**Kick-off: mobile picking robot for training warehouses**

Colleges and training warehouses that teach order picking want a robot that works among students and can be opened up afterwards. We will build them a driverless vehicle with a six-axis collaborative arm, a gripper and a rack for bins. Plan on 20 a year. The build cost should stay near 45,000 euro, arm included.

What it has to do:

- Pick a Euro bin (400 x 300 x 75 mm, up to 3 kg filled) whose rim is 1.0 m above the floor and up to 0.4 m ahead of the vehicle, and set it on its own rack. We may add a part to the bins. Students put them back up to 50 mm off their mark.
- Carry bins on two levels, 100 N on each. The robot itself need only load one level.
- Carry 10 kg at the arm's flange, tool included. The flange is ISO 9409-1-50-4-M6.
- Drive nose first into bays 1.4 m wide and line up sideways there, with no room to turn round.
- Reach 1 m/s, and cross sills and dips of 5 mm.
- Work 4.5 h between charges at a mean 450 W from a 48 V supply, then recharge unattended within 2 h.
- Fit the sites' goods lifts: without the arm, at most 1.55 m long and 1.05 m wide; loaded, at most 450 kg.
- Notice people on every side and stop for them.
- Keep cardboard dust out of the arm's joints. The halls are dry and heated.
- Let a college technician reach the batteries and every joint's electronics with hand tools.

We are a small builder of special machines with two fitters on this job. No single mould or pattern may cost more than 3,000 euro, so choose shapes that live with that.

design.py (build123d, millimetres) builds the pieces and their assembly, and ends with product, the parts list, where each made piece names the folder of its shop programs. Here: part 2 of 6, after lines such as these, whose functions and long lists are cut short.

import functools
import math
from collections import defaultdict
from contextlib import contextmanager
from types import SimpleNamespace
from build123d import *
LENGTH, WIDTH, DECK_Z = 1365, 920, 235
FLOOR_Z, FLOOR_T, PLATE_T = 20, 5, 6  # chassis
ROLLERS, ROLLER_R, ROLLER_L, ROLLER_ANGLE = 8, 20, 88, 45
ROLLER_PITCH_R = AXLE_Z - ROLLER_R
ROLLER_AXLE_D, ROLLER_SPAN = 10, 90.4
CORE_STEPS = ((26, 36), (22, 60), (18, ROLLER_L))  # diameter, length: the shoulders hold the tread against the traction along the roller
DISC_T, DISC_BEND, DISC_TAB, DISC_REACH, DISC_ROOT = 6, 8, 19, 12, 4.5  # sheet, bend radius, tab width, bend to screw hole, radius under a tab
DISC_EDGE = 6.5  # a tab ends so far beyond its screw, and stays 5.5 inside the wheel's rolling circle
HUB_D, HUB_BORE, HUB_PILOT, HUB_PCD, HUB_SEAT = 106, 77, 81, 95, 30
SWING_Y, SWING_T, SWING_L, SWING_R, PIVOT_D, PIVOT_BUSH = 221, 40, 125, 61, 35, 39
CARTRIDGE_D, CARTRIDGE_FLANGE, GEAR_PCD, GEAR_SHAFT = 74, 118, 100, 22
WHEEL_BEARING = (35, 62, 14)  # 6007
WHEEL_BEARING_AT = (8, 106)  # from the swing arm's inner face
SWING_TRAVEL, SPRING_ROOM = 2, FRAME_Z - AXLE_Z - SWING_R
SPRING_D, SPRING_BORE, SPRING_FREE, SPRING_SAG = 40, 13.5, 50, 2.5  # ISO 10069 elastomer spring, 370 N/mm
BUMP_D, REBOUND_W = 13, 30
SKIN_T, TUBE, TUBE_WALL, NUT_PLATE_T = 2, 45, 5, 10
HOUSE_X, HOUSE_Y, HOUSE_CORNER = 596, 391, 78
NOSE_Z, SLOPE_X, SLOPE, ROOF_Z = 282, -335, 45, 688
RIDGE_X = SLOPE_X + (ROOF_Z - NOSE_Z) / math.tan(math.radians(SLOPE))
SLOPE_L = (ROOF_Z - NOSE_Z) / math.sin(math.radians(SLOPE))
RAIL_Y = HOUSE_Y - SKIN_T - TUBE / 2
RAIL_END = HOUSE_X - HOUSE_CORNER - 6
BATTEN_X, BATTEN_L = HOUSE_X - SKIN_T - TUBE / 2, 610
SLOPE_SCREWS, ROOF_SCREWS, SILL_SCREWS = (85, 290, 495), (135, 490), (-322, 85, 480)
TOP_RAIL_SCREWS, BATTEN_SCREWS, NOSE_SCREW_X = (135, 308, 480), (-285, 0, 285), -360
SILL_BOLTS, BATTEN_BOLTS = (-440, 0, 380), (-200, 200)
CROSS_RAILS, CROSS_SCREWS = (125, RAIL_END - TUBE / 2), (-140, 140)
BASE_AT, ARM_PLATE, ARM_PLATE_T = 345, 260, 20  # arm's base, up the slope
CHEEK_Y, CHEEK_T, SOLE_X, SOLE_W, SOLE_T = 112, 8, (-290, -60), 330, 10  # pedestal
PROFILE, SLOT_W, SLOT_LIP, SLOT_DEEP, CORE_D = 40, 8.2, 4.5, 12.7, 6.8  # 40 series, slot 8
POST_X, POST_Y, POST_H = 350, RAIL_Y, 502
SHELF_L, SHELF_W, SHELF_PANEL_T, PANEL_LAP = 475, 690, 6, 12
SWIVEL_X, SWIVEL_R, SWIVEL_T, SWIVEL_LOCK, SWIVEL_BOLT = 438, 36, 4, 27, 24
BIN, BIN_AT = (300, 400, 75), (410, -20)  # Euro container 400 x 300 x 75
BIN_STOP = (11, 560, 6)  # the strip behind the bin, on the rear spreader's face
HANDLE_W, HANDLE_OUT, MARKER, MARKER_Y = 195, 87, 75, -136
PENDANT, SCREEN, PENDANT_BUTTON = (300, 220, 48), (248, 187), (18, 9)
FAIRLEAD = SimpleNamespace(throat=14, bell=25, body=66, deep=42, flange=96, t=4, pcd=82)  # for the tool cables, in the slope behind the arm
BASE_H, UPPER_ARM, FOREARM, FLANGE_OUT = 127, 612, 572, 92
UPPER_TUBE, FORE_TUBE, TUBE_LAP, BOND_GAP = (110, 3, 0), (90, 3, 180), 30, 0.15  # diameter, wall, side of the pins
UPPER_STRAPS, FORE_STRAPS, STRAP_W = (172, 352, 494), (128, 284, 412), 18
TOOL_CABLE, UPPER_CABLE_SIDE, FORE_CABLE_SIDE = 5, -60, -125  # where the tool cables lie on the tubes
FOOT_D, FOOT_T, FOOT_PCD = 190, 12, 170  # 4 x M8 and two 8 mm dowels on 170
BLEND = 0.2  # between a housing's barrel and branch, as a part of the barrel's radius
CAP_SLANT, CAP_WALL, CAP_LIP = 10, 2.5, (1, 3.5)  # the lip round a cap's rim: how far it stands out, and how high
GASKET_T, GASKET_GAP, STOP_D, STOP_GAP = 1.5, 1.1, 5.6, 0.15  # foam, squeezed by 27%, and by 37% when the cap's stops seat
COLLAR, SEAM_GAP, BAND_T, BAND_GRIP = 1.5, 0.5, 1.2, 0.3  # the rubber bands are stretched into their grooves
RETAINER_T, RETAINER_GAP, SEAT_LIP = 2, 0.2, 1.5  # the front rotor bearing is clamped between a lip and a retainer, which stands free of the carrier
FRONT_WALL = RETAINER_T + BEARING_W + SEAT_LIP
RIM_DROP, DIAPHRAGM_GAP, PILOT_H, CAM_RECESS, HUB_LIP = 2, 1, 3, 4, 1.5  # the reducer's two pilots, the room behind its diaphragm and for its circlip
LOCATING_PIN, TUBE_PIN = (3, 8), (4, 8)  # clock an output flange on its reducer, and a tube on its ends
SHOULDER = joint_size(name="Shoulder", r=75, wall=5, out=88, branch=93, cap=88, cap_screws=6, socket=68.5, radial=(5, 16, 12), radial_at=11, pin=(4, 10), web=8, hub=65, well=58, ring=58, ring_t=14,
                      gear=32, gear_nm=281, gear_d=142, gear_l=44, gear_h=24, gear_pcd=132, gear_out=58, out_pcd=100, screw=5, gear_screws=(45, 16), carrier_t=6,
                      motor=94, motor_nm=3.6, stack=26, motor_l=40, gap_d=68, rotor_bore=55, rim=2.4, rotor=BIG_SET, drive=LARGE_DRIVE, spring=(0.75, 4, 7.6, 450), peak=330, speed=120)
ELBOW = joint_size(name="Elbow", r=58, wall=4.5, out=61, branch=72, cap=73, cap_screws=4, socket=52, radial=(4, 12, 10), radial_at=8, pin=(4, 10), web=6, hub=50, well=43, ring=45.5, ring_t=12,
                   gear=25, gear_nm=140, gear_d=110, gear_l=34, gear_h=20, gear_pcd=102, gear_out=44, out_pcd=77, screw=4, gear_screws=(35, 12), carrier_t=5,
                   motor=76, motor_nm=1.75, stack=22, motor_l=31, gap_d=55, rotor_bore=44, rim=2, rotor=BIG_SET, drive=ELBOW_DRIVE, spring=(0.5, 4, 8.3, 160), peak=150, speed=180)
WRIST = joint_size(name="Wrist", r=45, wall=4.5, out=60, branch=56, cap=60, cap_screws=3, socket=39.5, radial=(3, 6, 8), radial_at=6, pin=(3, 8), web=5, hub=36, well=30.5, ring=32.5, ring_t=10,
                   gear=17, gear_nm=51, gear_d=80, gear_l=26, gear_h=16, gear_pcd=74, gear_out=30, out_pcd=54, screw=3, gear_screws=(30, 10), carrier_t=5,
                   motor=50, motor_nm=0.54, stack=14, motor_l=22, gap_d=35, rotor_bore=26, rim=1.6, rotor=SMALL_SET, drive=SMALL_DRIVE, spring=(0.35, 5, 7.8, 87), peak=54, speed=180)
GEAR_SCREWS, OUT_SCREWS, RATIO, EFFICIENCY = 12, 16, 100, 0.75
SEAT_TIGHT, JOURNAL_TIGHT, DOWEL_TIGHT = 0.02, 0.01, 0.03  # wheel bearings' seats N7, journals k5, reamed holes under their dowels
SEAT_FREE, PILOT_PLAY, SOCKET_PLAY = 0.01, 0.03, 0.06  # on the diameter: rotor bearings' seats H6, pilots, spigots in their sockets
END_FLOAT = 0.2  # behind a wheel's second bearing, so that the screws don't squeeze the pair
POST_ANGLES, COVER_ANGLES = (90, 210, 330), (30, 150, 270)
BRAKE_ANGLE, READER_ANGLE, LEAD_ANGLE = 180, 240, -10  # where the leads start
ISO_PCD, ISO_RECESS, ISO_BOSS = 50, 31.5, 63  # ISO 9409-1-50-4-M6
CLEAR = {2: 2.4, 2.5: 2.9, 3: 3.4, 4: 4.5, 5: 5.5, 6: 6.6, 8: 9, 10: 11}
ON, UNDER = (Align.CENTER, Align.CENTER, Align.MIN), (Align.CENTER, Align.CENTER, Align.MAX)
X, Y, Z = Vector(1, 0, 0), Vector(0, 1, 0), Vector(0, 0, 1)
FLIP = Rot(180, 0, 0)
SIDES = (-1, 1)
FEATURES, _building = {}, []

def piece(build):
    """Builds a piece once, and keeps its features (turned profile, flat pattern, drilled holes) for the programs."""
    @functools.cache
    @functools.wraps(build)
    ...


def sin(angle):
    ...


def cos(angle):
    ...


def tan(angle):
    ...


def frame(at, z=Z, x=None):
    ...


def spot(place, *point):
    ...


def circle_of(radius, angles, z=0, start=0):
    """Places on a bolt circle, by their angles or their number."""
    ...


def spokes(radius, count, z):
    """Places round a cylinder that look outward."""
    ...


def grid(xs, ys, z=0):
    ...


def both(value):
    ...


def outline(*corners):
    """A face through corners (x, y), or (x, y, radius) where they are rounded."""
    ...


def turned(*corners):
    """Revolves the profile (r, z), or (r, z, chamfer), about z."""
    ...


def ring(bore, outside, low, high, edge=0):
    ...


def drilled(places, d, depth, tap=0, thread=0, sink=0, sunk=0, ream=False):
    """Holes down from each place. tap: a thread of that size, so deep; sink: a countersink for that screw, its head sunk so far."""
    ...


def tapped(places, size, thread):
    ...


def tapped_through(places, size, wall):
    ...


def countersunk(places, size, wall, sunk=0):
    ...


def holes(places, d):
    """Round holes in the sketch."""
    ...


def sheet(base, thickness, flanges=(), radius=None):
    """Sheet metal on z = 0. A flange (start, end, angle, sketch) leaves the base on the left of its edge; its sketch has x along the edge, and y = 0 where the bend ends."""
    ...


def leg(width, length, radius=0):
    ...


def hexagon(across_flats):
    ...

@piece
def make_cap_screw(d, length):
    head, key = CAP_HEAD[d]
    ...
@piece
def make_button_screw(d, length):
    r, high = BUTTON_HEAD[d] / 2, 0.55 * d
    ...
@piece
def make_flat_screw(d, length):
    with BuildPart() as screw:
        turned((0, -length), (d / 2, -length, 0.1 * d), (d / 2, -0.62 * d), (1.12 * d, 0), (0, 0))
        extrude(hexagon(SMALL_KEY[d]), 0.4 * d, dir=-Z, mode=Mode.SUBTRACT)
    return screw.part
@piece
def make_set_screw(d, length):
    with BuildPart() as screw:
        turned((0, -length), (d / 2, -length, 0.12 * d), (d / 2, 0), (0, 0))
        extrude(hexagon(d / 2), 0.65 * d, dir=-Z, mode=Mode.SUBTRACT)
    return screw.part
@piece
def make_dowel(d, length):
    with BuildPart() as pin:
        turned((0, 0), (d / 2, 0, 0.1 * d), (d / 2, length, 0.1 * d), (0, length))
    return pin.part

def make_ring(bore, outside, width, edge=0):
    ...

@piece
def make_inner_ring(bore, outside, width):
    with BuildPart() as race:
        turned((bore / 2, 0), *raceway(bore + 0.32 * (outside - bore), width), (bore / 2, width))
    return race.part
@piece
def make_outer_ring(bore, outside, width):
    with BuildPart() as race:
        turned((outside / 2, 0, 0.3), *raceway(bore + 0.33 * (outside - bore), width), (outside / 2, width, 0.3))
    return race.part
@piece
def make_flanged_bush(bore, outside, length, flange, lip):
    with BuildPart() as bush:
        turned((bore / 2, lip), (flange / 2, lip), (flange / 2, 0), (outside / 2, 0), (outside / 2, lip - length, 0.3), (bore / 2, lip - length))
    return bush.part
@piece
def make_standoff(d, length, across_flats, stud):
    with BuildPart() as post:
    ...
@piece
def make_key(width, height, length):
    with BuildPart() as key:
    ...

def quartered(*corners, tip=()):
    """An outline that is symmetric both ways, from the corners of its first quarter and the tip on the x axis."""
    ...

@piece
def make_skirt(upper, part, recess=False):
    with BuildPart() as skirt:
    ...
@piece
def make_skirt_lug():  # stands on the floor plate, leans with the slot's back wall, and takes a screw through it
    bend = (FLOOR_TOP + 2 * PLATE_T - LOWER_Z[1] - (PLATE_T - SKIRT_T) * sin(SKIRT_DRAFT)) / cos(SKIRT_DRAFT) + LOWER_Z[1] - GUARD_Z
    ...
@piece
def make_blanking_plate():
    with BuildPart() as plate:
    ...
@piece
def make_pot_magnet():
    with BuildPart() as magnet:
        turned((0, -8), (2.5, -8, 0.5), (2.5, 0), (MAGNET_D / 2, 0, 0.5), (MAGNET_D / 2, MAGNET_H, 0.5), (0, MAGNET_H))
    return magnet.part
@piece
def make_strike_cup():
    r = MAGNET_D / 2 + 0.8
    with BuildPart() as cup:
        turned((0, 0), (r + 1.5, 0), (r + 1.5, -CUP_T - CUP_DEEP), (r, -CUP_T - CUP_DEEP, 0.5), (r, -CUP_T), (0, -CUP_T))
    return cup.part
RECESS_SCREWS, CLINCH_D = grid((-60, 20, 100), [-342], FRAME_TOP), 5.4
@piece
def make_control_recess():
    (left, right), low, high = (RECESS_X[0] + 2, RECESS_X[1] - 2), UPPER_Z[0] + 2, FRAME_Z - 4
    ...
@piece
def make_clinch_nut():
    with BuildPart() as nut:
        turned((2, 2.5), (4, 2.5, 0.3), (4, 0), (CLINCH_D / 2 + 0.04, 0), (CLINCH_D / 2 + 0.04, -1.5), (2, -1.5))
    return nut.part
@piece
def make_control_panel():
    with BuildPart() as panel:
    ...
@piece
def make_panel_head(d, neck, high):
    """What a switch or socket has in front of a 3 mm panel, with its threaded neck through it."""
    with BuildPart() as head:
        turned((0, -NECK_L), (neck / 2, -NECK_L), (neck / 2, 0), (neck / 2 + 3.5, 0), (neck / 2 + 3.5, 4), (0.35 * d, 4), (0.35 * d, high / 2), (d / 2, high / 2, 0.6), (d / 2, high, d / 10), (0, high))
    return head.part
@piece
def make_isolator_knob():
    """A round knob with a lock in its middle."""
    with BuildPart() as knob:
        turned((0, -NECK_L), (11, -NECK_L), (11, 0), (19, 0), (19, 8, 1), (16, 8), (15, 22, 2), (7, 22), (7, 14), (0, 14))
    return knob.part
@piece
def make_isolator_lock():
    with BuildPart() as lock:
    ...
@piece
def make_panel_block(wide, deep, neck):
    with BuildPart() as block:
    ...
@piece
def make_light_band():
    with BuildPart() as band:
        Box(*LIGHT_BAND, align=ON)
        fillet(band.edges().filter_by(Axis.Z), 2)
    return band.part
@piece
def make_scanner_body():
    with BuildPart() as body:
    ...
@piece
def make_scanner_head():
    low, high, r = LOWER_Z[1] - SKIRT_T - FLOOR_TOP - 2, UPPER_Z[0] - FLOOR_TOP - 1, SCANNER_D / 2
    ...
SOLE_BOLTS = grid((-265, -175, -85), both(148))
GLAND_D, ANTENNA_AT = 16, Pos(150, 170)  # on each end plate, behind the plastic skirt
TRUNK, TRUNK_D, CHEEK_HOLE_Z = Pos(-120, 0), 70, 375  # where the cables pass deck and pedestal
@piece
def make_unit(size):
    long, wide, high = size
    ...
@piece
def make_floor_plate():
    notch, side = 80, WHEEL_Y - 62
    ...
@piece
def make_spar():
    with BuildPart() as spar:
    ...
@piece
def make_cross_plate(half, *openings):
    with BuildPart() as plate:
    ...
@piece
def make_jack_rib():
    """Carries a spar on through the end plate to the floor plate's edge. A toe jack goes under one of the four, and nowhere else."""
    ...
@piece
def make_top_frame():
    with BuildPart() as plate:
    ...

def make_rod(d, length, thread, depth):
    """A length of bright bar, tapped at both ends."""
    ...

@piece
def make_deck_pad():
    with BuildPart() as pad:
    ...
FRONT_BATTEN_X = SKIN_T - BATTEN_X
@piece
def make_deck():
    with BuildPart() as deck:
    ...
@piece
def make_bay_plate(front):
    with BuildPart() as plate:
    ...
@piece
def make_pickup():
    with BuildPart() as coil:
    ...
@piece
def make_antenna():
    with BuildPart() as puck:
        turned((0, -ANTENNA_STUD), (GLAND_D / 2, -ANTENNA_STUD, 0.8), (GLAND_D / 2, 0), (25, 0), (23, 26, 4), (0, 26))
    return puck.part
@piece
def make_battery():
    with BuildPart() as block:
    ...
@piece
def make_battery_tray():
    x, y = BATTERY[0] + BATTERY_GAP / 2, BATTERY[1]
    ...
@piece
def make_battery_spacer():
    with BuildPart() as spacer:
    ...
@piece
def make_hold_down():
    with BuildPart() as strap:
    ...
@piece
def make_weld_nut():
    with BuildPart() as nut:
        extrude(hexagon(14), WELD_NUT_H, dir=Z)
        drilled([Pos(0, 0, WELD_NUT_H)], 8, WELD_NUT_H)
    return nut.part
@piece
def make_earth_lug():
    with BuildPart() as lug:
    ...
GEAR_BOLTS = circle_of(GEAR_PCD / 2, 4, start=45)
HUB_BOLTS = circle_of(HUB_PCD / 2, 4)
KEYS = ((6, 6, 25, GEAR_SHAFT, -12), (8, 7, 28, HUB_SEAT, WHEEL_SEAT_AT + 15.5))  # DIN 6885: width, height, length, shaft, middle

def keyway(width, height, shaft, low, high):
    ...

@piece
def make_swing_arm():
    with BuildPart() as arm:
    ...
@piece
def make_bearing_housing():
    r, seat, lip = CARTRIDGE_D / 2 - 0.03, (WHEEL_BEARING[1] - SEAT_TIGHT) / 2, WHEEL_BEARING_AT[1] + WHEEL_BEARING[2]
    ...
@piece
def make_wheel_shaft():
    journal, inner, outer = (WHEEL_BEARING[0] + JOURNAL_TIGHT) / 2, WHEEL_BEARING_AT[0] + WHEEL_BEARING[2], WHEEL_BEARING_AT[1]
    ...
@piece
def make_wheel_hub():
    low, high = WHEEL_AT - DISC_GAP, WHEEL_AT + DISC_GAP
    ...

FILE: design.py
@piece
def make_wheel_disc(hand):
    """Carries the rollers on eight bent tabs."""
    inner, outer = ROLLER_PITCH_R + DISC_EDGE - DISC_TAB, ROLLER_PITCH_R + DISC_EDGE
    screw_at = Pos(DISC_TAB / 2 + hand * (DISC_TAB / 2 - DISC_EDGE), DISC_REACH, DISC_T)
    root = (ROLLER_SPAN / 2 - DISC_BEND - DISC_REACH) * sin(ROLLER_ANGLE)
    arm = [(inner, root), (outer, root), (outer, 0, 8), (50, -22), (48, root - 5), (inner, root - 5, DISC_ROOT)]
    turns = [Rot(0, 0, 360 * k / ROLLERS) for k in range(ROLLERS)]
    with BuildPart() as disc:
        with BuildSketch(mode=Mode.PRIVATE) as flat:
            Circle(HUB_D / 2 + 4)
            with Locations(*turns):
                add(outline(*[(c[0], hand * c[1], *c[2:]) for c in arm]))
            Circle(HUB_PILOT / 2 + 0.15, mode=Mode.SUBTRACT)
        with BuildSketch(mode=Mode.PRIVATE) as tab:
            add(leg(DISC_TAB, DISC_REACH + DISC_EDGE, DISC_EDGE))
        edges = [[spot(turn, r, hand * root, 0) for r in (inner, outer)[::hand]] for turn in turns]
        tabs = sheet(flat.sketch, DISC_T, [(a, b, -ROLLER_ANGLE, tab.sketch) for a, b in edges], DISC_BEND)
        drilled([p * Pos(0, 0, DISC_T) for p in HUB_BOLTS] + [p * screw_at for p in tabs], CLEAR[6], DISC_T)
    return disc.part


def roller_radius(along):
    """The barrel that keeps the wheel round; close to an arc."""
    return ROLLER_R - along ** 2 / (4.55 * ROLLER_PITCH_R)


def core_profile():
    """The outside of a roller's core, from end to end."""
    half = [(d / 2, end / 2) for (d, length), (_, start) in zip(CORE_STEPS, ((0, 0), *CORE_STEPS)) for end in (start, length)][1:]
    return [(r, -z) for r, z in half[::-1]] + half


@piece
def make_roller_tread():
    half = ROLLER_L / 2
    end = roller_radius(half)
    with BuildPart() as tread:
        with BuildSketch(Plane.XZ):
            with BuildLine():
                Polyline((end, -half), *core_profile(), (end, half))
                ThreePointArc((end, half), (ROLLER_R, 0), (end, -half))
            make_face()
        revolve(axis=Axis.Z)
    return tread.part


@piece
def make_roller_core():  # blasted and primed before the tread is moulded on
    with BuildPart() as core:
        bore, half = ROLLER_AXLE_D / 2 + 1, ROLLER_L / 2
        turned((bore, -half, 0.3), *core_profile(), (bore, half, 0.3))
    return core.part


def make_roller_axle():
    return make_rod(ROLLER_AXLE_D, ROLLER_SPAN, 6, 12)


@piece
def make_end_washer():
    with BuildPart() as washer:
        with BuildSketch(mode=Mode.PRIVATE) as flat:
            Circle(23.5)
        sheet(flat.sketch, 8)
        countersunk([Pos(0, 0, 8)], 10, 8)
    return washer.part


MOTOR_PLUGS = [Pos(0, 39, z) * Rot(-90, 0, 0) for z in (-150, -120)]


@piece
def make_gear_motor():
    seat = WHEEL_BEARING[1] / 2 - 0.04
    with BuildPart() as case:
        turned((0, -205), (36, -205, 3), (36, -175), (40, -175, 2), (40, -75), (41, -75, 0.8), (41, -10), (58, -10, 1), (58, 0), (seat, 0), (seat, WHEEL_BEARING_AT[0] - END_FLOAT, 0.5),
               (seat - 3, WHEEL_BEARING_AT[0] - END_FLOAT), (seat - 3, 4), (20.2, 4), (20.2, -34.2), (0, -34.2))
        with Locations(*MOTOR_PLUGS):
            Cylinder(10, 15, align=ON)
        drilled(GEAR_BOLTS, CLEAR[8], 10)
    return case.part


@piece
def make_gear_output():
    with BuildPart() as sleeve:
        ring(GEAR_SHAFT, 40, -34, 5, 0.5)
        keyway(*KEYS[0][:2], GEAR_SHAFT, -34, 5)
    return sleeve.part


SPRING_SEAT = SPRING_ROOM - SPRING_FREE + SPRING_SAG


def make_buffer():  # drawn as its quarter of the weight squeezes it
    return make_ring(SPRING_BORE, SPRING_D, SPRING_FREE - SPRING_SAG, 0.5)


@piece
def make_bump_stop():
    """Seats and guides the spring; the swing arm meets its end at full travel."""
    gap = round((SWING_L + BUMP_D / 2) * tan(SWING_TRAVEL), 1)
    with BuildPart() as pin:
        turned((0, gap - SPRING_ROOM), (BUMP_D / 2, gap - SPRING_ROOM, 0.5), (BUMP_D / 2, -SPRING_SEAT), (SPRING_D / 2, -SPRING_SEAT, 0.5), (SPRING_D / 2, 0, 0.5), (0, 0))
        tapped([Pos(0, 0, 0)], 8, 12)
    return pin.part


@piece
def make_rebound_stop():  # the swing arm lies on it when the vehicle is jacked up
    with BuildPart() as pad:
        with BuildSketch(mode=Mode.PRIVATE) as flat:
            RectangleRounded(REBOUND_W, REBOUND_W, 3)
        sheet(flat.sketch, PLATE_T)
    return pad.part


# ================================================================ housing
SLOPE_FRAME = Pos(SLOPE_X, 0, NOSE_Z) * Rot(0, -SLOPE, 0)  # x up the slope, z out of it
ARM_BASE = SLOPE_FRAME * Pos(BASE_AT, 0, -SKIN_T)
UNDER_SKIN = SKIN_T + TUBE / 2
SILL_Z, TOP_RAIL_Z = DECK_Z + TUBE / 2, ROOF_Z - UNDER_SKIN
BRACKET_BOLTS = [POST_X + side * (PROFILE + 20) for side in SIDES]
FAN_Z, FAN_BOLTS = 565, grid(both(52.5), both(52.5))  # 120 mm fan


def square_tube(start, end, bevels=(0, 0)):  # frame tube along x, its ends sawn square or slanted
    with BuildSketch(Plane.YZ.offset(start - TUBE), mode=Mode.PRIVATE) as section:
        RectangleRounded(TUBE, TUBE, TUBE_WALL + 0.5)
        RectangleRounded(TUBE - 2 * TUBE_WALL, TUBE - 2 * TUBE_WALL, 0.5, mode=Mode.SUBTRACT)
    extrude(Plane.YZ.offset(start - TUBE) * section.sketch_local, end - start + 2 * TUBE, dir=X)
    for x, bevel, keep in zip((start, end), bevels, (Keep.TOP, Keep.BOTTOM)):
        split(bisect_by=Plane((x, 0, 0), z_dir=(cos(bevel), 0, -sin(bevel))), keep=keep)
    _building[-1].sawn = (start, end, bevels)


def tap_tube(top, sides=()):
    faces = [(x, 0) for x in top] + [(x, turn) for x in sides for turn in both(90)]
    tapped_through([Pos(x, 0, 0) * Rot(turn, 0, 0) * Pos(0, 0, TUBE / 2) for x, turn in faces], 5, TUBE_WALL)


def bolt_down(xs):
    drilled(grid(xs, [0], TUBE / 2), 16, TUBE_WALL)
    drilled([p * FLIP for p in grid(xs, [0], -TUBE / 2)], CLEAR[8], TUBE_WALL)


@piece
def make_sill():
    with BuildPart() as tube:
        square_tube(-RAIL_END, RAIL_END)
        tap_tube([NOSE_SCREW_X], SILL_SCREWS)
        bolt_down(SILL_BOLTS)
    return tube.part


@piece
def make_rafter():
    with BuildPart() as tube:
        square_tube(UNDER_SKIN / tan(SLOPE) - SKIN_T / sin(SLOPE), SLOPE_L - UNDER_SKIN * tan(SLOPE / 2), (SLOPE - 90, SLOPE / 2))
        tap_tube(SLOPE_SCREWS, SLOPE_SCREWS)
    return tube.part


@piece
def make_top_rail():
    with BuildPart() as tube:
        square_tube(RIDGE_X + UNDER_SKIN * tan(SLOPE / 2), RAIL_END, (-SLOPE / 2, 0))
        tap_tube(ROOF_SCREWS, TOP_RAIL_SCREWS)
        drilled(grid(BRACKET_BOLTS, [0], TUBE / 2), CLEAR[8], TUBE_WALL)
    return tube.part


@piece
def make_nut_plate():  # lies in the top rail and takes the screws of a post
    with BuildPart() as plate:
        with BuildSketch(mode=Mode.PRIVATE) as flat:
            with Locations((POST_X, 0)):
                RectangleRounded(BRACKET_BOLTS[1] - BRACKET_BOLTS[0] + 30, TUBE - 2 * TUBE_WALL - 3, 3)
        sheet(flat.sketch, NUT_PLATE_T)
        tapped_through(grid(BRACKET_BOLTS, [0], NUT_PLATE_T), 8, NUT_PLATE_T)
    return plate.part


@piece
def make_upright():
    with BuildPart() as tube:
        square_tube(DECK_Z + TUBE, TOP_RAIL_Z - TUBE / 2)
        drilled([Pos(DECK_Z + 2 * TUBE, 0, TUBE / 2)], 4.2, TUBE_WALL)  # vent for welding
    return tube.part


@piece
def make_cross_rail():
    with BuildPart() as tube:
        square_tube(TUBE / 2 - RAIL_Y, RAIL_Y - TUBE / 2)
        tap_tube(CROSS_SCREWS)
        tapped_through([Pos(TOOL_GLAND[1], 0, -TUBE / 2) * FLIP], 5, TUBE_WALL)  # for the cable retractor
    return tube.part


@piece
def make_batten():
    with BuildPart() as tube:
        square_tube(-BATTEN_L / 2, BATTEN_L / 2)
        tap_tube(BATTEN_SCREWS, BATTEN_SCREWS)
        bolt_down(BATTEN_BOLTS)
    return tube.part


SIDE_SCREWS = (grid(SILL_SCREWS, [SILL_Z]) + grid(TOP_RAIL_SCREWS, [TOP_RAIL_Z])
               + [Pos(p.X, p.Z) for p in (spot(SLOPE_FRAME, s, 0, -UNDER_SKIN) for s in SLOPE_SCREWS)])
ROOF_HOLES = grid(ROOF_SCREWS, both(RAIL_Y)) + grid(CROSS_RAILS, CROSS_SCREWS) + grid([BATTEN_X], BATTEN_SCREWS)
NOSE_HOLES = grid([NOSE_SCREW_X], both(RAIL_Y) + CROSS_SCREWS) + grid([FRONT_BATTEN_X], BATTEN_SCREWS)
REAR_HOLES = grid(BATTEN_SCREWS, (SILL_Z, TOP_RAIL_Z))
REAR_PLACE = frame((HOUSE_X, 0, 0), -X, -Y)
PANEL_HOLE, PANEL_LOW, INSIDE_Y = 6.2, DECK_Z + 0.5, HOUSE_Y - SKIN_T - 0.2
SETBACK = 2 * SKIN_T * tan(22.5)  # of a 45 degree bend
TOOL_GLAND, PENDANT_GLAND, PENDANT_CABLE = (515, 70), Pos(-200, 590), 7  # up the slope and across it; in the rear panel
FAIRLEAD_AT, FAIRLEAD_BOLTS = SLOPE_FRAME * Pos(*TOOL_GLAND), circle_of(FAIRLEAD.pcd / 2, 3)
REAR_CONTROLS = [(Pos(240, z), 22.3) for z in (580, 510, 450)]  # emergency stop, brake release, charging socket
BOLLARD_AT, BOLLARD_D, BOLLARD_L = Pos(0, TOP_RAIL_Z), 20, 48  # for the pendant's cable


@piece
def make_side_panel():
    end = HOUSE_X - HOUSE_CORNER
    with BuildPart() as panel:
        with BuildSketch(mode=Mode.PRIVATE) as flat:
            add(outline((-end, PANEL_LOW), (end, PANEL_LOW), (end, ROOF_Z), (RIDGE_X, ROOF_Z, 4), (SLOPE_X, NOSE_Z), (-end, NOSE_Z)))
            holes(SIDE_SCREWS, PANEL_HOLE)
        sheet(flat.sketch, SKIN_T)
    return panel.part


@piece
def make_roof():
    ridge, rear = RIDGE_X + SETBACK, HOUSE_Y - HOUSE_CORNER
    with BuildPart() as roof:
        with BuildSketch(mode=Mode.PRIVATE) as top:
            side = HOUSE_X - (INSIDE_Y - rear)
            add(outline((ridge, -INSIDE_Y), (side, -INSIDE_Y), (HOUSE_X, -rear, 4), (HOUSE_X, rear, 4), (side, INSIDE_Y), (ridge, INSIDE_Y)))
            holes(ROOF_HOLES, PANEL_HOLE)
            holes(grid(BRACKET_BOLTS, both(RAIL_Y)), CLEAR[8])
        with BuildSketch(mode=Mode.PRIVATE) as slope:
            long = SLOPE_L - SETBACK
            add(leg(2 * INSIDE_Y, long))
            holes(grid([INSIDE_Y + y for y in both(RAIL_Y)], [long - s for s in SLOPE_SCREWS]), PANEL_HOLE)
            holes([Pos(INSIDE_Y, long - BASE_AT)], FOOT_D + 3)
            holes([Pos(INSIDE_Y + TOOL_GLAND[1], long - TOOL_GLAND[0])], FAIRLEAD.body + 1)
        sheet(top.sketch, SKIN_T, [((ridge, -INSIDE_Y), (ridge, INSIDE_Y), -SLOPE, slope.sketch)])
        drilled([Pos(0, 0, SKIN_T - ROOF_Z) * FAIRLEAD_AT * p for p in FAIRLEAD_BOLTS], CLINCH_D, SKIN_T)
    return roof.part


@piece
def make_nose_cover():
    front, back = 2 * SKIN_T - HOUSE_X, SLOPE_X - 0.3
    corner = HOUSE_Y - HOUSE_CORNER - SETBACK
    run = INSIDE_Y - corner - 2.5
    deep = NOSE_Z - 2 * SKIN_T - PANEL_LOW
    edges = [((front + run, -corner - run), (front + 1, -corner - 1)), ((front, 1 - corner), (front, corner - 1)), ((front + 1, corner + 1), (front + run, corner + run))]
    with BuildPart() as cover:
        with BuildSketch(mode=Mode.PRIVATE) as top:
            side = [(front, corner), (front + run, corner + run), (front + run + 4, corner + run - 1), (front + run + 6, INSIDE_Y), (back, INSIDE_Y)]
            add(outline(*side, *[(x, -y) for x, y in side[::-1]]))
            holes(NOSE_HOLES, PANEL_HOLE)
        sheet(top.sketch, SKIN_T, [(a, b, -90, leg(math.dist(a, b), deep)) for a, b in edges])
    return cover.part

@piece
def make_rear_panel():
    half, high = HOUSE_Y - HOUSE_CORNER - SETBACK, ROOF_Z - SKIN_T
    with BuildPart() as panel:
        with BuildSketch(mode=Mode.PRIVATE) as flat:
            add(outline((-half, PANEL_LOW), (half, PANEL_LOW), (half, high), (-half, high)))
            holes(REAR_HOLES, PANEL_HOLE)
            holes([PENDANT_GLAND], GLAND_D + 0.4)
            for place, d in REAR_CONTROLS:
                holes([place], d)
            holes([Pos(0, FAN_Z) * p for p in FAN_BOLTS], CLEAR[4])
            with Locations((0, FAN_Z), (-200, 350), (200, 350)), GridLocations(1, 11, 1, 9):
                SlotOverall(90, 6, mode=Mode.SUBTRACT)
        wing = leg(high - PANEL_LOW, HOUSE_CORNER / cos(45) - SETBACK - 2.5)
        sheet(flat.sketch, SKIN_T, [((-half, PANEL_LOW), (-half, high), 45, wing), ((half, high), (half, PANEL_LOW), 45, wing)])
    return panel.part


@piece
def make_fan():
    with BuildPart() as fan:
        Box(120, 120, 25, align=ON)
        fillet(fan.edges().filter_by(Axis.Z), 6)
        Cylinder(57, 25, align=ON, mode=Mode.SUBTRACT)
        Cylinder(22, 23, align=ON)
        with PolarLocations(38, 4):
            Box(40, 5, 3, align=ON)
        with Locations(*[p * Rot(35, 0, 0) for p in circle_of(37, 7, 14)]):
            Box(35, 24, 1.5)
        drilled([p * FLIP for p in FAN_BOLTS], 4, 12)
    return fan.part


@piece
def make_grommet(hole, panel):
    r = hole / 2
    with BuildPart() as grommet:
        turned((r - 2.5, -2), (r, -2), (r + 0.9, -0.6), (r + 0.9, 0), (r, 0), (r, panel), (r + 3, panel), (r + 3, panel + 2, 0.8), (r - 2.5, panel + 2))
    return grommet.part


BELL_CENTRE = (FAIRLEAD.throat / 2 + FAIRLEAD.bell, FAIRLEAD.t - FAIRLEAD.bell)


def fairlead_profile():
    """From the outer mouth round the outside to the inner mouth; the last corner is the throat, on the arc between the two."""
    f, (r, z), edge = FAIRLEAD, BELL_CENTRE, 1
    return [(r, f.t), (f.flange / 2 - edge, f.t), (f.flange / 2, f.t - edge), (f.flange / 2, 0), (f.body / 2, 0), (f.body / 2, edge - f.deep), (f.body / 2 - edge, -f.deep),
            (r - math.sqrt(f.bell ** 2 - (f.deep + z) ** 2), -f.deep), (f.throat / 2, z)]


@piece
def make_fairlead():
    """A hard, smooth trumpet over which the tool cables slide in and out, whichever way the arm draws them; z = 0 lies on the slope."""
    *corners, throat = fairlead_profile()
    with BuildPart() as trumpet:
        with BuildSketch(Plane.XZ):
            with BuildLine():
                Polyline(*corners)
                ThreePointArc(corners[-1], throat, corners[0])
            make_face()
        revolve(axis=Axis.Z)
        drilled([p * Pos(0, 0, FAIRLEAD.t) for p in FAIRLEAD_BOLTS], CLEAR[4], FAIRLEAD.t)
    return trumpet.part


@piece
def make_cable_gland():  # M16 x 1.5
    with BuildPart() as gland:
        turned((PENDANT_CABLE / 2, -8), (GLAND_D / 2, -8, 0.8), (GLAND_D / 2, 0), (9.5, 0), (9.5, 20, 3), (PENDANT_CABLE / 2, 20))
        with BuildSketch():
            add(hexagon(20))
            Circle(9, mode=Mode.SUBTRACT)
        extrude(amount=4)
    return gland.part


@piece
def make_gland_nut():
    with BuildPart() as nut:
        extrude(hexagon(22), 5, dir=Z)
        drilled([Pos(0, 0, 5)], GLAND_D, 5)
    return nut.part


@piece
def make_bollard():
    with BuildPart() as hook:
        turned((0, -10), (2.5, -10, 0.5), (2.5, 0), (BOLLARD_D / 2, 0), (BOLLARD_D / 2, BOLLARD_L), (BOLLARD_D, BOLLARD_L, 1), (BOLLARD_D, BOLLARD_L + 5, 2), (0, BOLLARD_L + 5))
    return hook.part


@piece
def make_pedestal_sole():
    with BuildPart() as sole:
        with BuildSketch(mode=Mode.PRIVATE) as flat:
            with Locations((sum(SOLE_X) / 2, 0)):
                RectangleRounded(SOLE_X[1] - SOLE_X[0], SOLE_W, 12)
                RectangleRounded(SOLE_X[1] - SOLE_X[0] - 40, 2 * CHEEK_Y - 60, 20, mode=Mode.SUBTRACT)
            holes(SOLE_BOLTS, CLEAR[10])
        sheet(flat.sketch, SOLE_T)
    return sole.part


@piece
def make_pedestal_cheek():
    low, high = (spot(ARM_BASE, x, 0, -ARM_PLATE_T) for x in both(ARM_PLATE / 2 - 10))
    with BuildPart() as cheek:
        with BuildSketch(mode=Mode.PRIVATE) as flat:
            add(outline((SOLE_X[0] + 15, DECK_Z + SOLE_T), (SOLE_X[1] - 15, DECK_Z + SOLE_T), (high.X, high.Z), (low.X, low.Z)))
            holes([Pos(TRUNK.position.X, CHEEK_HOLE_Z)], 80)
        sheet(flat.sketch, CHEEK_T)
    return cheek.part


@piece
def make_arm_plate():
    with BuildPart() as plate:
        with BuildSketch(mode=Mode.PRIVATE) as flat:
            RectangleRounded(ARM_PLATE, ARM_PLATE, 12)
            Circle(30, mode=Mode.SUBTRACT)
        sheet(flat.sketch, ARM_PLATE_T)
        tapped_through([p * Pos(0, 0, ARM_PLATE_T) for p in FOOT_BOLTS], 8, ARM_PLATE_T)
        drilled([p * Pos(0, 0, ARM_PLATE_T) for p in FOOT_DOWELS], 8 - DOWEL_TIGHT, ARM_PLATE_T, ream=True)
    return plate.part


# ================================================================ rack
@functools.cache
def profile_section(cells):
    """Slotted profile of the 40 series, one or two cells long."""
    half, mouth = PROFILE / 2, SLOT_W / 2
    slot = [(half + 1, mouth), (half - SLOT_LIP, mouth), (half - SLOT_LIP, 10), (half - SLOT_LIP - 2, 10), (half - SLOT_DEEP, 4.3)]
    centres = [PROFILE * (k - (cells - 1) / 2) for k in range(cells)]
    with BuildSketch() as section:
        RectangleRounded(cells * PROFILE, PROFILE, 3)
        ways = [(x, a) for x in centres for a in both(90)] + [(centres[0], 180), (centres[-1], 0)]
        with Locations(*[Pos(x, 0) * Rot(0, 0, a) for x, a in ways]):
            add(outline(*slot, *[(x, -y) for x, y in slot[::-1]]), mode=Mode.SUBTRACT)
        holes(grid(centres, [0]), CORE_D)
        holes(grid(both(cells * half - 5), both(half - 5)), 5)
        if cells > 1:
            add(quartered((6.5, 16.5), (6.5, 10), (12.5, 4)), mode=Mode.SUBTRACT)
    return section.sketch


RAIL_L, SPREADER_L = SHELF_L - 8, SHELF_W - 2 * PROFILE
SHELF_BOLTS = (PROFILE / 2, RAIL_L - PROFILE / 2)


@piece
def make_post():
    with BuildPart() as post:
        extrude(profile_section(2), POST_H, dir=Z)
    return post.part


@piece
def make_shelf_rail():
    with BuildPart() as rail:
        extrude(profile_section(1), RAIL_L, dir=Z)
        drilled([frame((PROFILE / 2, 0, z), X) for z in SHELF_BOLTS], 7, PROFILE)  # for the key, down in the slot
    return rail.part


@piece
def make_shelf_spreader():
    with BuildPart() as rail:
        extrude(profile_section(1), SPREADER_L / 2, dir=Z, both=True)
        drilled([turn * Pos(0, 0, SPREADER_L / 2) for turn in (Rot(0, 0, 0), FLIP)], CORE_D, 28, 8, 23)
    return rail.part


@piece
def make_shelf_panel():
    with BuildPart() as panel:
        with BuildSketch(mode=Mode.PRIVATE) as flat:
            RectangleRounded(RAIL_L - 2 * PROFILE + 2 * PANEL_LAP, SPREADER_L + 2 * PANEL_LAP, 2)
        sheet(flat.sketch, SHELF_PANEL_T)
    return panel.part


@piece
def make_wedge_strip():  # fills the slot over the panel, squeezed by 15%
    with BuildPart() as strip:
        extrude(Plane.XZ * outline((-1.5, -1.3), (5, -1.3), (6.5, -0.8), (6.5, 0.6), (SLOT_LIP, 2.1), (SLOT_LIP, 1.3), (0, 1.3), (0, 2.6), (-1.5, 2.6)), SPREADER_L / 2, dir=Y, both=True)
    return strip.part


@piece
def make_end_cap(cells):
    with BuildPart() as cap:
        with BuildSketch():
            RectangleRounded(cells * PROFILE, PROFILE, 3)
        extrude(amount=4)
        chamfer(cap.edges().group_by(Axis.Z)[-1], 0.8)
        with GridLocations(PROFILE, 1, cells, 1):
            Cylinder(CORE_D / 2 + 0.15, 8, align=UNDER)  # pressed into the profile's core
    return cap.part


@piece
def make_slot_nut():  # origin on the profile's face, the slot along x
    side = [(8, -SLOT_LIP), (8, -SLOT_LIP - 3.5), (5, -SLOT_LIP - 6.8)]
    with BuildPart() as nut:
        extrude(Plane.YZ * outline(*side, *[(-y, z) for y, z in side[::-1]]), 10, dir=X, both=True)
        drilled([Pos(0, 0, 0)], 8, SLOT_DEEP)
    return nut.part


@piece
def make_angle_bracket():
    with BuildPart() as bracket:
        extrude(Plane.XZ * outline((0, 0), (38, 0), (38, 4), (4, 38), (0, 38)), 19, dir=Y, both=True)
        with Locations((4, 0, 4)):
            Box(40, 30, 40, align=(Align.MIN, Align.CENTER, Align.MIN), mode=Mode.SUBTRACT)
        drilled([Pos(20, 0, 4), frame((4, 0, 20), X)], CLEAR[8], 4)
    return bracket.part


@piece
def make_bracket_cap():
    with BuildPart() as cap:
        extrude(Plane.XZ * outline((38, 0), (41, 0), (41, 4), (4, 41), (0, 41), (0, 38), (4, 38), (38, 4)), 19.5, dir=Y, both=True)
    return cap.part


SWIVEL_OFF = SWIVEL_X - POST_X - PROFILE


@piece
def make_swivel_bracket():
    edge = 2 * SWIVEL_T - SWIVEL_OFF
    start = SHELF_W / 2 + 2 * SWIVEL_T
    with BuildPart() as bracket:
        with BuildSketch(mode=Mode.PRIVATE) as leaf:
            Circle(SWIVEL_R)
            Rectangle(-edge, 2 * SWIVEL_R, align=(Align.MAX, Align.CENTER))
            Circle(CLEAR[8] / 2, mode=Mode.SUBTRACT)
            SlotArc(Edge.make_circle(SWIVEL_LOCK, start_angle=160, end_angle=200), CLEAR[8], mode=Mode.SUBTRACT)
        with BuildSketch(mode=Mode.PRIVATE) as foot:
            add(leg(2 * SWIVEL_R, POST_Y + PROFILE / 2 - 2 - start, 4))
            holes(grid([SWIVEL_R + y for y in both(SWIVEL_BOLT)], [POST_Y - start]), CLEAR[8])
        sheet(leaf.sketch, SWIVEL_T, [((edge, -SWIVEL_R), (edge, SWIVEL_R), 90, foot.sketch)])
    return bracket.part


@piece
def make_clamp_knob():
    with BuildPart() as knob:
        turned((0, -15), (4, -15, 0.8), (4, 0), (14, 0), (14, 14), (0, 14))
        with BuildSketch(Plane.XY.offset(12)):
            add(outline(*[(p.position.X, p.position.Y, 11) for p in circle_of(36, 3)]))
        extrude(amount=13)
        fillet(knob.faces().sort_by(Axis.Z)[-1].edges(), 3)
    return knob.part


@piece
def make_knob_cap():
    with BuildPart() as cap:
        with BuildSketch(Plane.XY.offset(25)):
            SlotOverall(26, 11)
        extrude(amount=1)
    return cap.part


HOLDER_BOLTS, PENDANT_STUDS, PENDANT_UP, PENDANT_Y = grid(both(35), [0]), grid(both(35), [-60]), 82, -20
PENDANT_BUTTON_AT = Pos(0, PENDANT_UP - 35.5, 16) * FLIP
STUD_NECK, STUD_HEAD, KEYHOLE_L = 6, 11, 14  # the pendant hangs in two keyholes and lifts off


@piece
def make_pendant_holder():
    with BuildPart() as plate:
        with BuildSketch(mode=Mode.PRIVATE) as flat:
            with Locations((0, -28)):
                RectangleRounded(110, 92, 8)
            holes(HOLDER_BOLTS, CLEAR[8])
            for stud in PENDANT_STUDS:
                x, y, _ = stud.position
                with Locations((x, y + 0.2 + KEYHOLE_L / 2)):
                    SlotCenterToCenter(KEYHOLE_L, STUD_NECK + 0.4, rotation=90, mode=Mode.SUBTRACT)
                holes([Pos(x, y + KEYHOLE_L)], STUD_HEAD + 2)
        sheet(flat.sketch, SWIVEL_T)
    return plate.part


@piece
def make_pendant():
    """Its back toward the holder on z = 0, its screen looking along z."""
    wide, high, deep = PENDANT
    with BuildPart() as case:
        with Locations((0, PENDANT_UP - high / 2, 6)):
            Box(wide, high, deep, align=ON)
        fillet(case.edges().filter_by(Axis.Z), 22)
        fillet(case.faces().sort_by(Axis.Z)[0].edges(), 9)
        with BuildSketch(Plane.XY.offset(6)):
            with Locations((0, PENDANT_UP - 91)):
                RectangleRounded(130, 130, 16)
                Circle(46, mode=Mode.SUBTRACT)
            with Locations(*grid(both(88), [PENDANT_UP - 66])):
                RectangleRounded(24, 36, 3)
            with Locations(*grid((-100, 0, 100), [PENDANT_UP - 18])):
                Circle(5)
        extrude(amount=10, mode=Mode.SUBTRACT)
        with Locations(*PENDANT_STUDS):
            Cylinder(8, 17, align=ON)
            Cylinder(STUD_NECK / 2, SWIVEL_T + 0.3, align=UNDER)
            with Locations((0, 0, -SWIVEL_T - 0.3)):
                Cylinder(STUD_HEAD / 2, 3, align=UNDER)
        with Locations((-15, PENDANT_UP - high / 2, 6 + deep)):
            Box(*SCREEN, 2, align=UNDER, mode=Mode.SUBTRACT)
    return case.part


@piece
def make_pendant_screen():
    with BuildPart() as screen:
        with Locations((-15, PENDANT_UP - PENDANT[1] / 2, 4 + PENDANT[2])):
            Box(SCREEN[0] - 3, SCREEN[1] - 3, 1.5, align=ON)
    return screen.part


@piece
def make_pendant_button():
    """On the pendant's back; while it is held, the arm can be led by hand."""
    d, high = PENDANT_BUTTON
    with BuildPart() as button:
        turned((0, 0), (d / 2, 0), (d / 2, high, 1.5), (0, high))
    return button.part


BIN_RIM, BIN_INSET, HANDLE_BOLT_Y = 16, 8, 50
HANDLE_BOLTS = [frame((BIN_INSET + 2.5 - BIN[0] / 2, y, BIN[2] - BIN_RIM / 2), X) for y in both(HANDLE_BOLT_Y)]


@piece
def make_bin():
    deep, wide, high = BIN
    with BuildPart() as box:
        for low, tall, inset in ((0, high, BIN_INSET), (high - BIN_RIM, BIN_RIM, 0), (8, 3, 0)):
            with BuildSketch(Plane.XY.offset(low)):
                RectangleRounded(deep - 2 * inset, wide - 2 * inset, 14 - inset)
            extrude(amount=tall)
        with Locations(*grid([0], (-178, -150, -95, 95, 150, 178), 8)):
            Box(deep - 2, 3, high - 10, align=ON)
        with Locations(*grid((-128, -100, -45, 45, 100, 128), [0], 8)):
            Box(3, wide - 2, high - 10, align=ON)
        with BuildSketch(Plane.XY.offset(3)):
            RectangleRounded(deep - 2 * BIN_INSET - 5, wide - 2 * BIN_INSET - 5, 4)
        extrude(amount=high, mode=Mode.SUBTRACT)
        drilled(HANDLE_BOLTS, CLEAR[6], BIN_INSET + 2.5)
    return box.part


@piece
def make_bin_stop():
    """Keeps the bin so far forward that its ledge is over the front spreader, and the hand's lower knuckle stays before it."""
    with BuildPart() as stop:
        with BuildSketch(mode=Mode.PRIVATE) as flat:
            with Locations((BIN_STOP[0] / 2, 0)):
                RectangleRounded(*BIN_STOP[:2], 3)
        sheet(flat.sketch, BIN_STOP[2])
    return stop.part


MARKER_X = 10 - HANDLE_OUT
INSERTS, INSERT_D, INSERT_L = [frame((0, y, 1 - BIN_RIM / 2), X) for y in both(HANDLE_BOLT_Y)], 8.1, 9.5


@piece
def make_bin_handle():
    """The ledge that the gripper takes; z = 0 is its top, and x = 0 lies on the bin's rim."""
    with BuildPart() as handle:
        extrude(outline((0, -HANDLE_W / 2), (0, HANDLE_W / 2), (-HANDLE_OUT, HANDLE_W / 2, 6), (-HANDLE_OUT, -HANDLE_W / 2, 6)), 7, dir=-Z)
        with Locations((-7, 0, 0)):
            Box(14, HANDLE_W, BIN_RIM - 2, align=UNDER)
        for y in both(HANDLE_W / 2 - 28):
            extrude(Plane.XZ.offset(-y) * outline((0, 0), (6 - HANDLE_OUT, 0), (6 - HANDLE_OUT, -7), (-10, -32), (BIN_INSET - 0.2, -32), (BIN_INSET - 0.2, -BIN_RIM - 8), (0, -BIN_RIM)), 8, dir=Y, both=True)
        with Locations((MARKER_X + 4, -HANDLE_W / 2 - 15, 0)):  # carries the marker
            Box(8, 50, BIN_RIM - 2, align=UNDER)
        drilled(INSERTS, INSERT_D - 0.1, INSERT_L + 1)
    return handle.part


@piece
def make_marker():
    with BuildPart() as plate:
        with BuildSketch(mode=Mode.PRIVATE) as flat:
            RectangleRounded(MARKER, MARKER, 2)
        sheet(flat.sketch, 2)
    return plate.part


# ================================================================ arm: castings and covers
def rim_plane(s, below=0):
    """The slanted joint between a housing and its cap; z looks into the cap."""
    return Plane(frame((s.r, 0, -s.r - 2), Vector(-sin(CAP_SLANT), 0, -cos(CAP_SLANT)), Y) * Pos(0, 0, below))


def cap_circle(s):
    return circle_of(s.r - 6, s.cap_screws, start=180 / s.cap_screws)


def cap_screw_places(s):
    """On the rim, looking into the cap."""
    points = [p.position for p in cap_circle(s)]
    return [Pos(p.X, p.Y, -s.r - 2 + (s.r - p.X) * tan(CAP_SLANT)) * FLIP for p in points]


def cap_seats(s):
    """Under the screws' heads, on whole layers of the print."""
    return [Pos(p.position.X, p.position.Y, round(p.position.Z) - 5) * FLIP for p in cap_screw_places(s)]


def branch_mouth(s):
    return frame((s.branch, 0, 0), X, Z)


def radial_places(s, radius):
    """The screws round a socket, from its mouth."""
    return spokes(radius, s.radial[1], -s.radial_at)


def radial_pin(radius, z, angle=0):
    """The place of a dowel across a socket or tube, looking outward."""
    return Rot(0, 0, angle) * Pos(radius, 0, z) * Rot(0, 90, 0)


def drill_socket(s, mouth, outer):
    """The countersunk screws round a socket, and the dowel that clocks what is in it"""
    countersunk([mouth * p for p in radial_places(s, outer)], s.radial[0], outer - s.socket + 0.3, sunk=0.3)
    drilled([mouth * radial_pin(outer, -s.radial_at)], s.pin[0] - DOWEL_TIGHT, outer - s.socket + 0.3, ream=True)


def cut_socket(s, mouth, band=True):
    """The bore for an output flange or tube end, its screws, and the groove for the band that covers them."""
    outer = s.branch_r - BAND_T * band
    with Locations(mouth):
        Cylinder(s.socket, s.band_w, align=UNDER, mode=Mode.SUBTRACT)
        Cone(s.socket, s.socket + 0.4, 0.4, align=UNDER, mode=Mode.SUBTRACT)
    if band:
        add(mouth * Pos(0, 0, -s.band_w) * make_ring(2 * outer, 2 * (1 + BLEND) * s.r, s.band_w), mode=Mode.SUBTRACT)
    drill_socket(s, mouth, outer)


@functools.cache
def housing_skin(s, top, stock=0):
    """Barrel and branch, blended."""
    with BuildPart() as skin:
        Cylinder(s.r, 4 * s.r, rotation=(0, 0, 180))
        with Locations(Plane.YZ):
            Cylinder(s.branch_r, 2 * s.r, align=ON)
        fillet(skin.edges().filter_by(GeomType.BSPLINE), round(BLEND * s.r))
        with Locations((s.branch + stock, 0, top + stock)):
            Box(4 * s.r, 4 * s.r, top + s.r + 4 + 2 * stock, align=(Align.MAX, Align.CENTER, Align.MAX), mode=Mode.INTERSECT)
    return skin.part


@functools.cache
def housing_room(s, passive, prints=10):  # the cored room of a housing, run out through its three mouths
    inner, low, high = s.r - s.wall, -s.r - 4 - prints, s.branch + prints
    mouth = s.socket - 2 if passive else s.gear_d / 2 - 2
    with BuildPart() as room:
        step = s.r - 12 if passive else s.shoulder - s.ring_t / 2
        revolve(Plane.XZ * outline((0, low), (inner, low), (inner, step - 4), (mouth, step + 4), (mouth, high), (0, high)), Axis.Z)
        with Locations(Plane.YZ):
            Cylinder(s.socket - 2.5, high, align=ON)
        if not passive:  # the ring that the cartridge is screwed to bridges the branch
            foot = s.shoulder - s.ring_t
            revolve(Plane.XZ * outline((s.ring, foot, 2), (s.r - 2, foot), (s.r - 2, s.shoulder + 2), (s.ring, s.shoulder + 2, 2)), Axis.Z, mode=Mode.SUBTRACT)
        for place in cap_screw_places(s):
            with Locations(place * Pos(0, 0, -16)):
                Cylinder(5, 19, align=ON, mode=Mode.SUBTRACT)
    return room.part


@piece
def make_joint_housing(s):
    with BuildPart() as housing:
        add(housing_skin(s, s.end))
        add(housing_room(s, False), mode=Mode.SUBTRACT)
        split(bisect_by=rim_plane(s), keep=Keep.BOTTOM)
        with Locations((0, 0, s.shoulder)):
            Cylinder(s.gear_d / 2 + 0.1, s.end, align=ON, mode=Mode.SUBTRACT)
        with Locations((0, 0, s.end)):
            Cone(s.gear_d / 2 + 0.1, s.gear_d / 2 + 0.5, 0.4, align=UNDER, mode=Mode.SUBTRACT)
        tapped_through(gear_bolts(s, s.shoulder), s.screw, s.ring_t)
        cut_socket(s, branch_mouth(s))
        tapped([p * Pos(0, 0, 0.3) for p in cap_screw_places(s)], 3, 10)
    return housing.part


@piece
def make_forearm_elbow():
    s = ELBOW
    with BuildPart() as housing:
        add(housing_skin(s, s.branch))
        add(housing_room(s, True), mode=Mode.SUBTRACT)
        split(bisect_by=rim_plane(s), keep=Keep.BOTTOM)
        cut_socket(s, Pos(0, 0, s.branch))
        cut_socket(s, branch_mouth(s))
        tapped([p * Pos(0, 0, 0.3) for p in cap_screw_places(s)], 3, 10)
    return housing.part


def cap_notches(s, wide):
    """Round each screw, and open to the outside."""
    notch = outline((-wide / 2, -wide / 2, wide / 2 - 0.3), (10, -wide / 2), (10, wide / 2), (-wide / 2, wide / 2, wide / 2 - 0.3))
    return [place * notch for place in cap_circle(s)]


@piece
def make_joint_cap(s):
    edge, face, side = s.r / 11, -s.cap, s.r - CAP_LIP[0]
    with BuildPart() as cap:
        Cylinder(s.r, s.cap, align=UNDER)
        split(bisect_by=rim_plane(s, GASKET_GAP + CAP_LIP[1]), keep=Keep.BOTTOM)
        revolve(Plane.XZ * outline((0, face), (side - edge, face), (side, face + edge, edge), (side, 0), (0, 0)), Axis.Z)
        with BuildPart(mode=Mode.SUBTRACT):
            inner = side - CAP_WALL
            revolve(Plane.XZ * outline((0, face + CAP_WALL), (inner - edge + 1, face + CAP_WALL), (inner, face + edge + 1.5), (inner, 0), (0, 0)), Axis.Z)
            extrude(cap_notches(s, 11), s.cap, dir=-Z, mode=Mode.SUBTRACT)
        split(bisect_by=rim_plane(s, GASKET_GAP), keep=Keep.TOP)
        with Locations(*cap_seats(s)):
            Cylinder(STOP_D / 2, 8, align=UNDER)
        split(bisect_by=rim_plane(s, STOP_GAP), keep=Keep.TOP)
        for notch, seat in zip(cap_notches(s, 6.6), cap_seats(s)):
            extrude(Pos(0, 0, seat.position.Z) * notch, s.cap, dir=-Z, mode=Mode.SUBTRACT)
        with Locations(*cap_seats(s)):
            Cylinder(CLEAR[3] / 2, 16, mode=Mode.SUBTRACT)
    return cap.part


def gasket_place(s):
    return Pos(0, 0, -s.r - 2 + s.r * tan(CAP_SLANT)) * Rot(0, CAP_SLANT, 0) * Pos(0, 0, -(GASKET_GAP + GASKET_T) / 2)


@piece
def make_cap_gasket(s):
    ears = [Pos(p.position.X / cos(CAP_SLANT), p.position.Y) for p in cap_circle(s)]
    with BuildPart() as gasket:
        with BuildSketch(mode=Mode.PRIVATE) as flat:
            Ellipse((s.r - 0.3) / cos(CAP_SLANT), s.r - 0.3)
            Ellipse((s.r - 4) / cos(CAP_SLANT), s.r - 4, mode=Mode.SUBTRACT)
            with Locations(*ears):
                Circle(5.2)
            holes(ears, STOP_D + 0.4)
        sheet(flat.sketch, GASKET_T)
    return gasket.part


def make_socket_band(s):
    return make_ring(2 * (s.branch_r - BAND_T - BAND_GRIP), 2 * s.branch_r, s.band_w)


def spigot(s):
    """The outside of a profile that goes into a socket, from its collar at z = 0."""
    return (s.socket - SOCKET_PLAY / 2, 0), (s.socket - SOCKET_PLAY / 2, s.spigot_h, 0.6)


def tap_spigot(s, well):
    r = s.socket - SOCKET_PLAY / 2
    tapped_through(spokes(r, s.radial[1], s.radial_at), s.radial[0], r - well + 0.25)
    drilled([radial_pin(r, s.radial_at)], s.pin[0] + DOWEL_TIGHT, r - well + 0.25, ream=True)


def flange_pin(s, z=0):
    return circle_of(s.out_pcd / 2, [180 / OUT_SCREWS], z)[0]


def flange_hub_d(s):
    return s.rotor.seal[1] + 6


@piece
def make_output_flange(s):
    """Its skirt is centred on the reducer's output, and is hard anodised where the joint's seal runs. Its hub holds the rotor's seal, and the output shaft against a lip."""
    seat, floor = s.rotor.seal[1] / 2, s.rotor.seal[2] - s.web
    bore, lip, pilot = s.rotor.tube[0] / 2 + 0.03, s.rotor.tube[0] / 2 - s.rotor.tube[1], s.gear_out + PILOT_PLAY / 2
    with BuildPart() as flange:
        turned((bore, floor, 0.4), (seat, floor), (seat, -s.web, 0.4), (pilot, -s.web), (pilot, -s.web - PILOT_H, 0.4), (s.hub, -s.web - PILOT_H, 0.6), (s.hub, -COLLAR),
               (s.r - 0.3, -COLLAR), (s.r - 0.3, 0), *spigot(s), (lip, s.spigot_h, 0.5), (lip, s.spigot_h - HUB_LIP), (bore, s.spigot_h - HUB_LIP))
        with BuildSketch():
            Circle(s.well)
            Circle(flange_hub_d(s) / 2, mode=Mode.SUBTRACT)
        extrude(amount=s.spigot_h, mode=Mode.SUBTRACT)
        drilled(circle_of(s.out_pcd / 2, OUT_SCREWS), CLEAR[s.screw], s.web)
        drilled([flange_pin(s)], LOCATING_PIN[0] + DOWEL_TIGHT, s.web, ream=True)
        tap_spigot(s, s.well)
    return flange.part


@piece
def make_tube_end(s, tube):
    """Flares from the tube, which is bonded on its sleeve, to the socket."""
    outer, sleeve = tube[0] / 2, tube[0] / 2 - tube[1] - BOND_GAP
    flare, well = tube_end_flare(s, tube), s.socket - 8
    bore = min(sleeve - 3.5, well - 1)
    skirt = [(outer, -flare), (outer + 1.5, 4 - flare), (s.branch_r, -2)] if flare > 4 else [(s.branch_r, -flare)]
    with BuildPart() as end:
        turned((bore, -flare - TUBE_LAP, 0.5), (sleeve, -flare - TUBE_LAP, 1), (sleeve, -flare), *skirt, (s.branch_r, 0), *spigot(s), (well, s.spigot_h, 0.4), (well, 0), (bore, 0))
        tap_spigot(s, well)
        drilled([radial_pin(sleeve, -flare - TUBE_LAP / 2, tube[2])], TUBE_PIN[0] - DOWEL_TIGHT, sleeve - bore + 0.3, ream=True)
    return end.part


def tube_end_flare(s, tube):
    return 10 if s.branch_r - tube[0] / 2 > 8 else 2


def tube_length(span, tube, *ends):
    return span - sum(s.branch + tube_end_flare(s, tube) for s in ends)


@piece
def make_link_tube(tube, length):
    """Both pin holes are reamed in one setting, so that the axes at the two ends are parallel."""
    with BuildPart() as pipe:
        ring(tube[0] - 2 * tube[1], tube[0], 0, length)
        drilled([radial_pin(tube[0] / 2, z, tube[2]) for z in (TUBE_LAP / 2, length - TUBE_LAP / 2)], TUBE_PIN[0], tube[1] + 0.3, ream=True)
    return pipe.part


def make_upper_arm_tube():
    return make_link_tube(UPPER_TUBE, tube_length(UPPER_ARM, UPPER_TUBE, SHOULDER, ELBOW))


def make_forearm_tube():
    return make_link_tube(FORE_TUBE, tube_length(FOREARM, FORE_TUBE, ELBOW, WRIST))


def bundle_r(tube):
    return (tube[0] + TOOL_CABLE) / 2 + 0.5


@piece
def make_strap(tube):
    """Round the tube and the two tool cables, which lie on its +x side."""
    r, bundle = tube[0] / 2, TOOL_CABLE + 0.5
    slant = math.degrees(math.acos((r - bundle) / bundle_r(tube)))
    with BuildPart() as strap:
        for grow, mode in ((2, Mode.ADD), (0, Mode.SUBTRACT)):
            with BuildSketch():
                with BuildLine():
                    wrap = CenterArc((0, 0), r + grow, slant, 360 - 2 * slant)
                    hump = CenterArc((bundle_r(tube), 0), bundle + grow, -slant, 2 * slant)
                    Line(wrap @ 1, hump @ 0)
                    Line(hump @ 1, wrap @ 0)
                make_face()
            extrude(amount=STRAP_W, mode=mode)
    return strap.part


FOOT_H = BASE_H - SHOULDER.out
FOOT_BOLTS, FOOT_DOWELS = circle_of(FOOT_PCD / 2, 4, start=45), circle_of(FOOT_PCD / 2, 2)


@piece
def make_arm_foot():
    s = SHOULDER
    neck, step = s.branch_r - BAND_T, FOOT_H - s.band_w
    with BuildPart() as foot:
        turned((30, 0, 1), (FOOT_D / 2, 0, 1), (FOOT_D / 2, FOOT_T, 2), (s.r, FOOT_T, 2.5), (s.r, step), (neck, step), (neck, FOOT_H),
               (s.socket, FOOT_H, 0.4), (s.socket, step), (s.socket - 3, step), (s.socket - 3, 6), (30, 6, 1))
        drilled([p * Pos(0, 0, FOOT_T) for p in FOOT_BOLTS], CLEAR[8], FOOT_T)
        drilled([p * Pos(0, 0, FOOT_T) for p in FOOT_DOWELS], 8.1, FOOT_T)
        drill_socket(s, Pos(0, 0, FOOT_H), neck)
    return foot.part


TOOL_H = FLANGE_OUT - WRIST.out
ISO_BOLTS, ISO_PIN = circle_of(ISO_PCD / 2, 4, start=45), Pos(ISO_PCD / 2, 0)
TOOL_SOCKET = Pos(0, 0, 18) * Rot(0, 0, 90) * Pos(WRIST.r - 0.3, 0) * Rot(0, 90, 0)


@piece
def make_tool_flange():
    s, r = WRIST, WRIST.r - 0.3
    with BuildPart() as flange:  # ISO 9409-1-50-4-M6
        turned((s.socket, 0, 0.4), (r, 0), (r, TOOL_H - 6.5, 1.5), (ISO_BOSS / 2, TOOL_H - 6.5), (ISO_BOSS / 2, TOOL_H, 0.5), (ISO_RECESS / 2, TOOL_H, 0.5),
               (ISO_RECESS / 2, TOOL_H - 6), (0, TOOL_H - 6), (0, 22), (s.socket - 4, 22), (s.socket - 4, s.band_w), (s.socket, s.band_w))
        tapped_through([Pos(0, 0, TOOL_H) * p for p in ISO_BOLTS], 6, TOOL_H - 22)
        drilled([Pos(0, 0, TOOL_H) * ISO_PIN], 6, 6.5, ream=True)
        drill_socket(s, FLIP, r)
        tapped_through([TOOL_SOCKET], 6, r - s.socket + 4.3)
    return flange.part


@piece
def make_tool_socket():
    with BuildPart() as socket:
        turned((0, -8), (3, -8), (3, 0), (5, 0), (5, 3), (4, 3), (4, 12), (0, 12))
    return socket.part


# ================================================================ arm: a joint's inside, z from the reducer's seat
def gear_bolts(s, z=0):
    return circle_of(s.gear_pcd / 2, GEAR_SCREWS, z, 180 / GEAR_SCREWS)


def cover_bolts(s, z=0):
    return circle_of(s.motor / 2 + 3, COVER_ANGLES, z)


def on_back(s, radius, angles):
    """Places on the rear bearing flange that look toward the cap."""
    return [p * FLIP for p in circle_of(radius, angles, s.back)]


def reader_place(s):
    return on_back(s, s.rotor.code_ring / 2 + 5, [READER_ANGLE])[0]


READER_BOLTS = grid([2], both(5))


def cup_r(s):
    """Outside of the flexspline: the frame size is its diameter in tenths of an inch."""
    return round(s.gear * 1.27, 1)


def rim_r(s):
    """Inside of the flexspline's rigid rim, by which the reducer is centred."""
    return s.gear_out + 0.3


def cam_w(s):
    return round(s.gear_l / 3)


def retainer_r(k):
    return k.bearing[1] / 2 + 8.5


def retainer_bolts(k, z):
    return circle_of(k.bearing[1] / 2 + 4, 4, z, 45)


@piece
def make_bearing_retainer(k):
    """Clamps the front bearing's outer ring, which takes the wave generator's thrust both ways: 207 N at the shoulder's peak."""
    with BuildPart() as plate:
        with BuildSketch(mode=Mode.PRIVATE) as flat:
            Circle(retainer_r(k))
            Circle(k.bearing[1] / 2 - 2, mode=Mode.SUBTRACT)
        sheet(flat.sketch, RETAINER_T)
        countersunk(retainer_bolts(k, RETAINER_T), 2.5, RETAINER_T)
    return plate.part


def make_rotor_spacer(s):
    """From the front bearing's inner ring to the wave generator, whose circlip holds both."""
    return make_ring(s.rotor.bearing[0] + 0.1, s.rotor.bearing[0] + 3.6, s.gear_l - 2 - cam_w(s) + RETAINER_T, 0.3)


@piece
def make_motor_carrier(s):
    seat, bore, pilot = (s.rotor.bearing[1] + SEAT_FREE) / 2, s.motor / 2 + 0.03, rim_r(s) - PILOT_PLAY / 2
    recess, floor = retainer_r(s.rotor) + 0.3, -RETAINER_T - RETAINER_GAP
    with BuildPart() as carrier:
        turned((recess, 0, 0.3), (pilot, 0, 0.4), (pilot, -RIM_DROP), (s.gear_d / 2, -RIM_DROP), (s.gear_d / 2, -s.carrier_t, 0.6), (s.motor / 2 + 6, -s.carrier_t),
               (s.motor / 2 + 6, s.carrier_end, 0.4), (bore, s.carrier_end, 0.3), (bore, s.stack_top), (s.motor / 2 - s.rim + 0.6, s.stack_top),
               (s.motor / 2 - s.rim + 0.6, -FRONT_WALL), (seat - 2, -FRONT_WALL, 0.3), (seat - 2, SEAT_LIP - FRONT_WALL), (seat, SEAT_LIP - FRONT_WALL), (seat, floor, 0.3), (recess, floor))
        tapped_through(retainer_bolts(s.rotor, floor), 2.5, FRONT_WALL + floor)
        drilled(gear_bolts(s, -RIM_DROP), CLEAR[s.screw], s.carrier_t - RIM_DROP)
        tapped([p * FLIP for p in cover_bolts(s, s.carrier_end)], 2.5, 6)
    return carrier.part
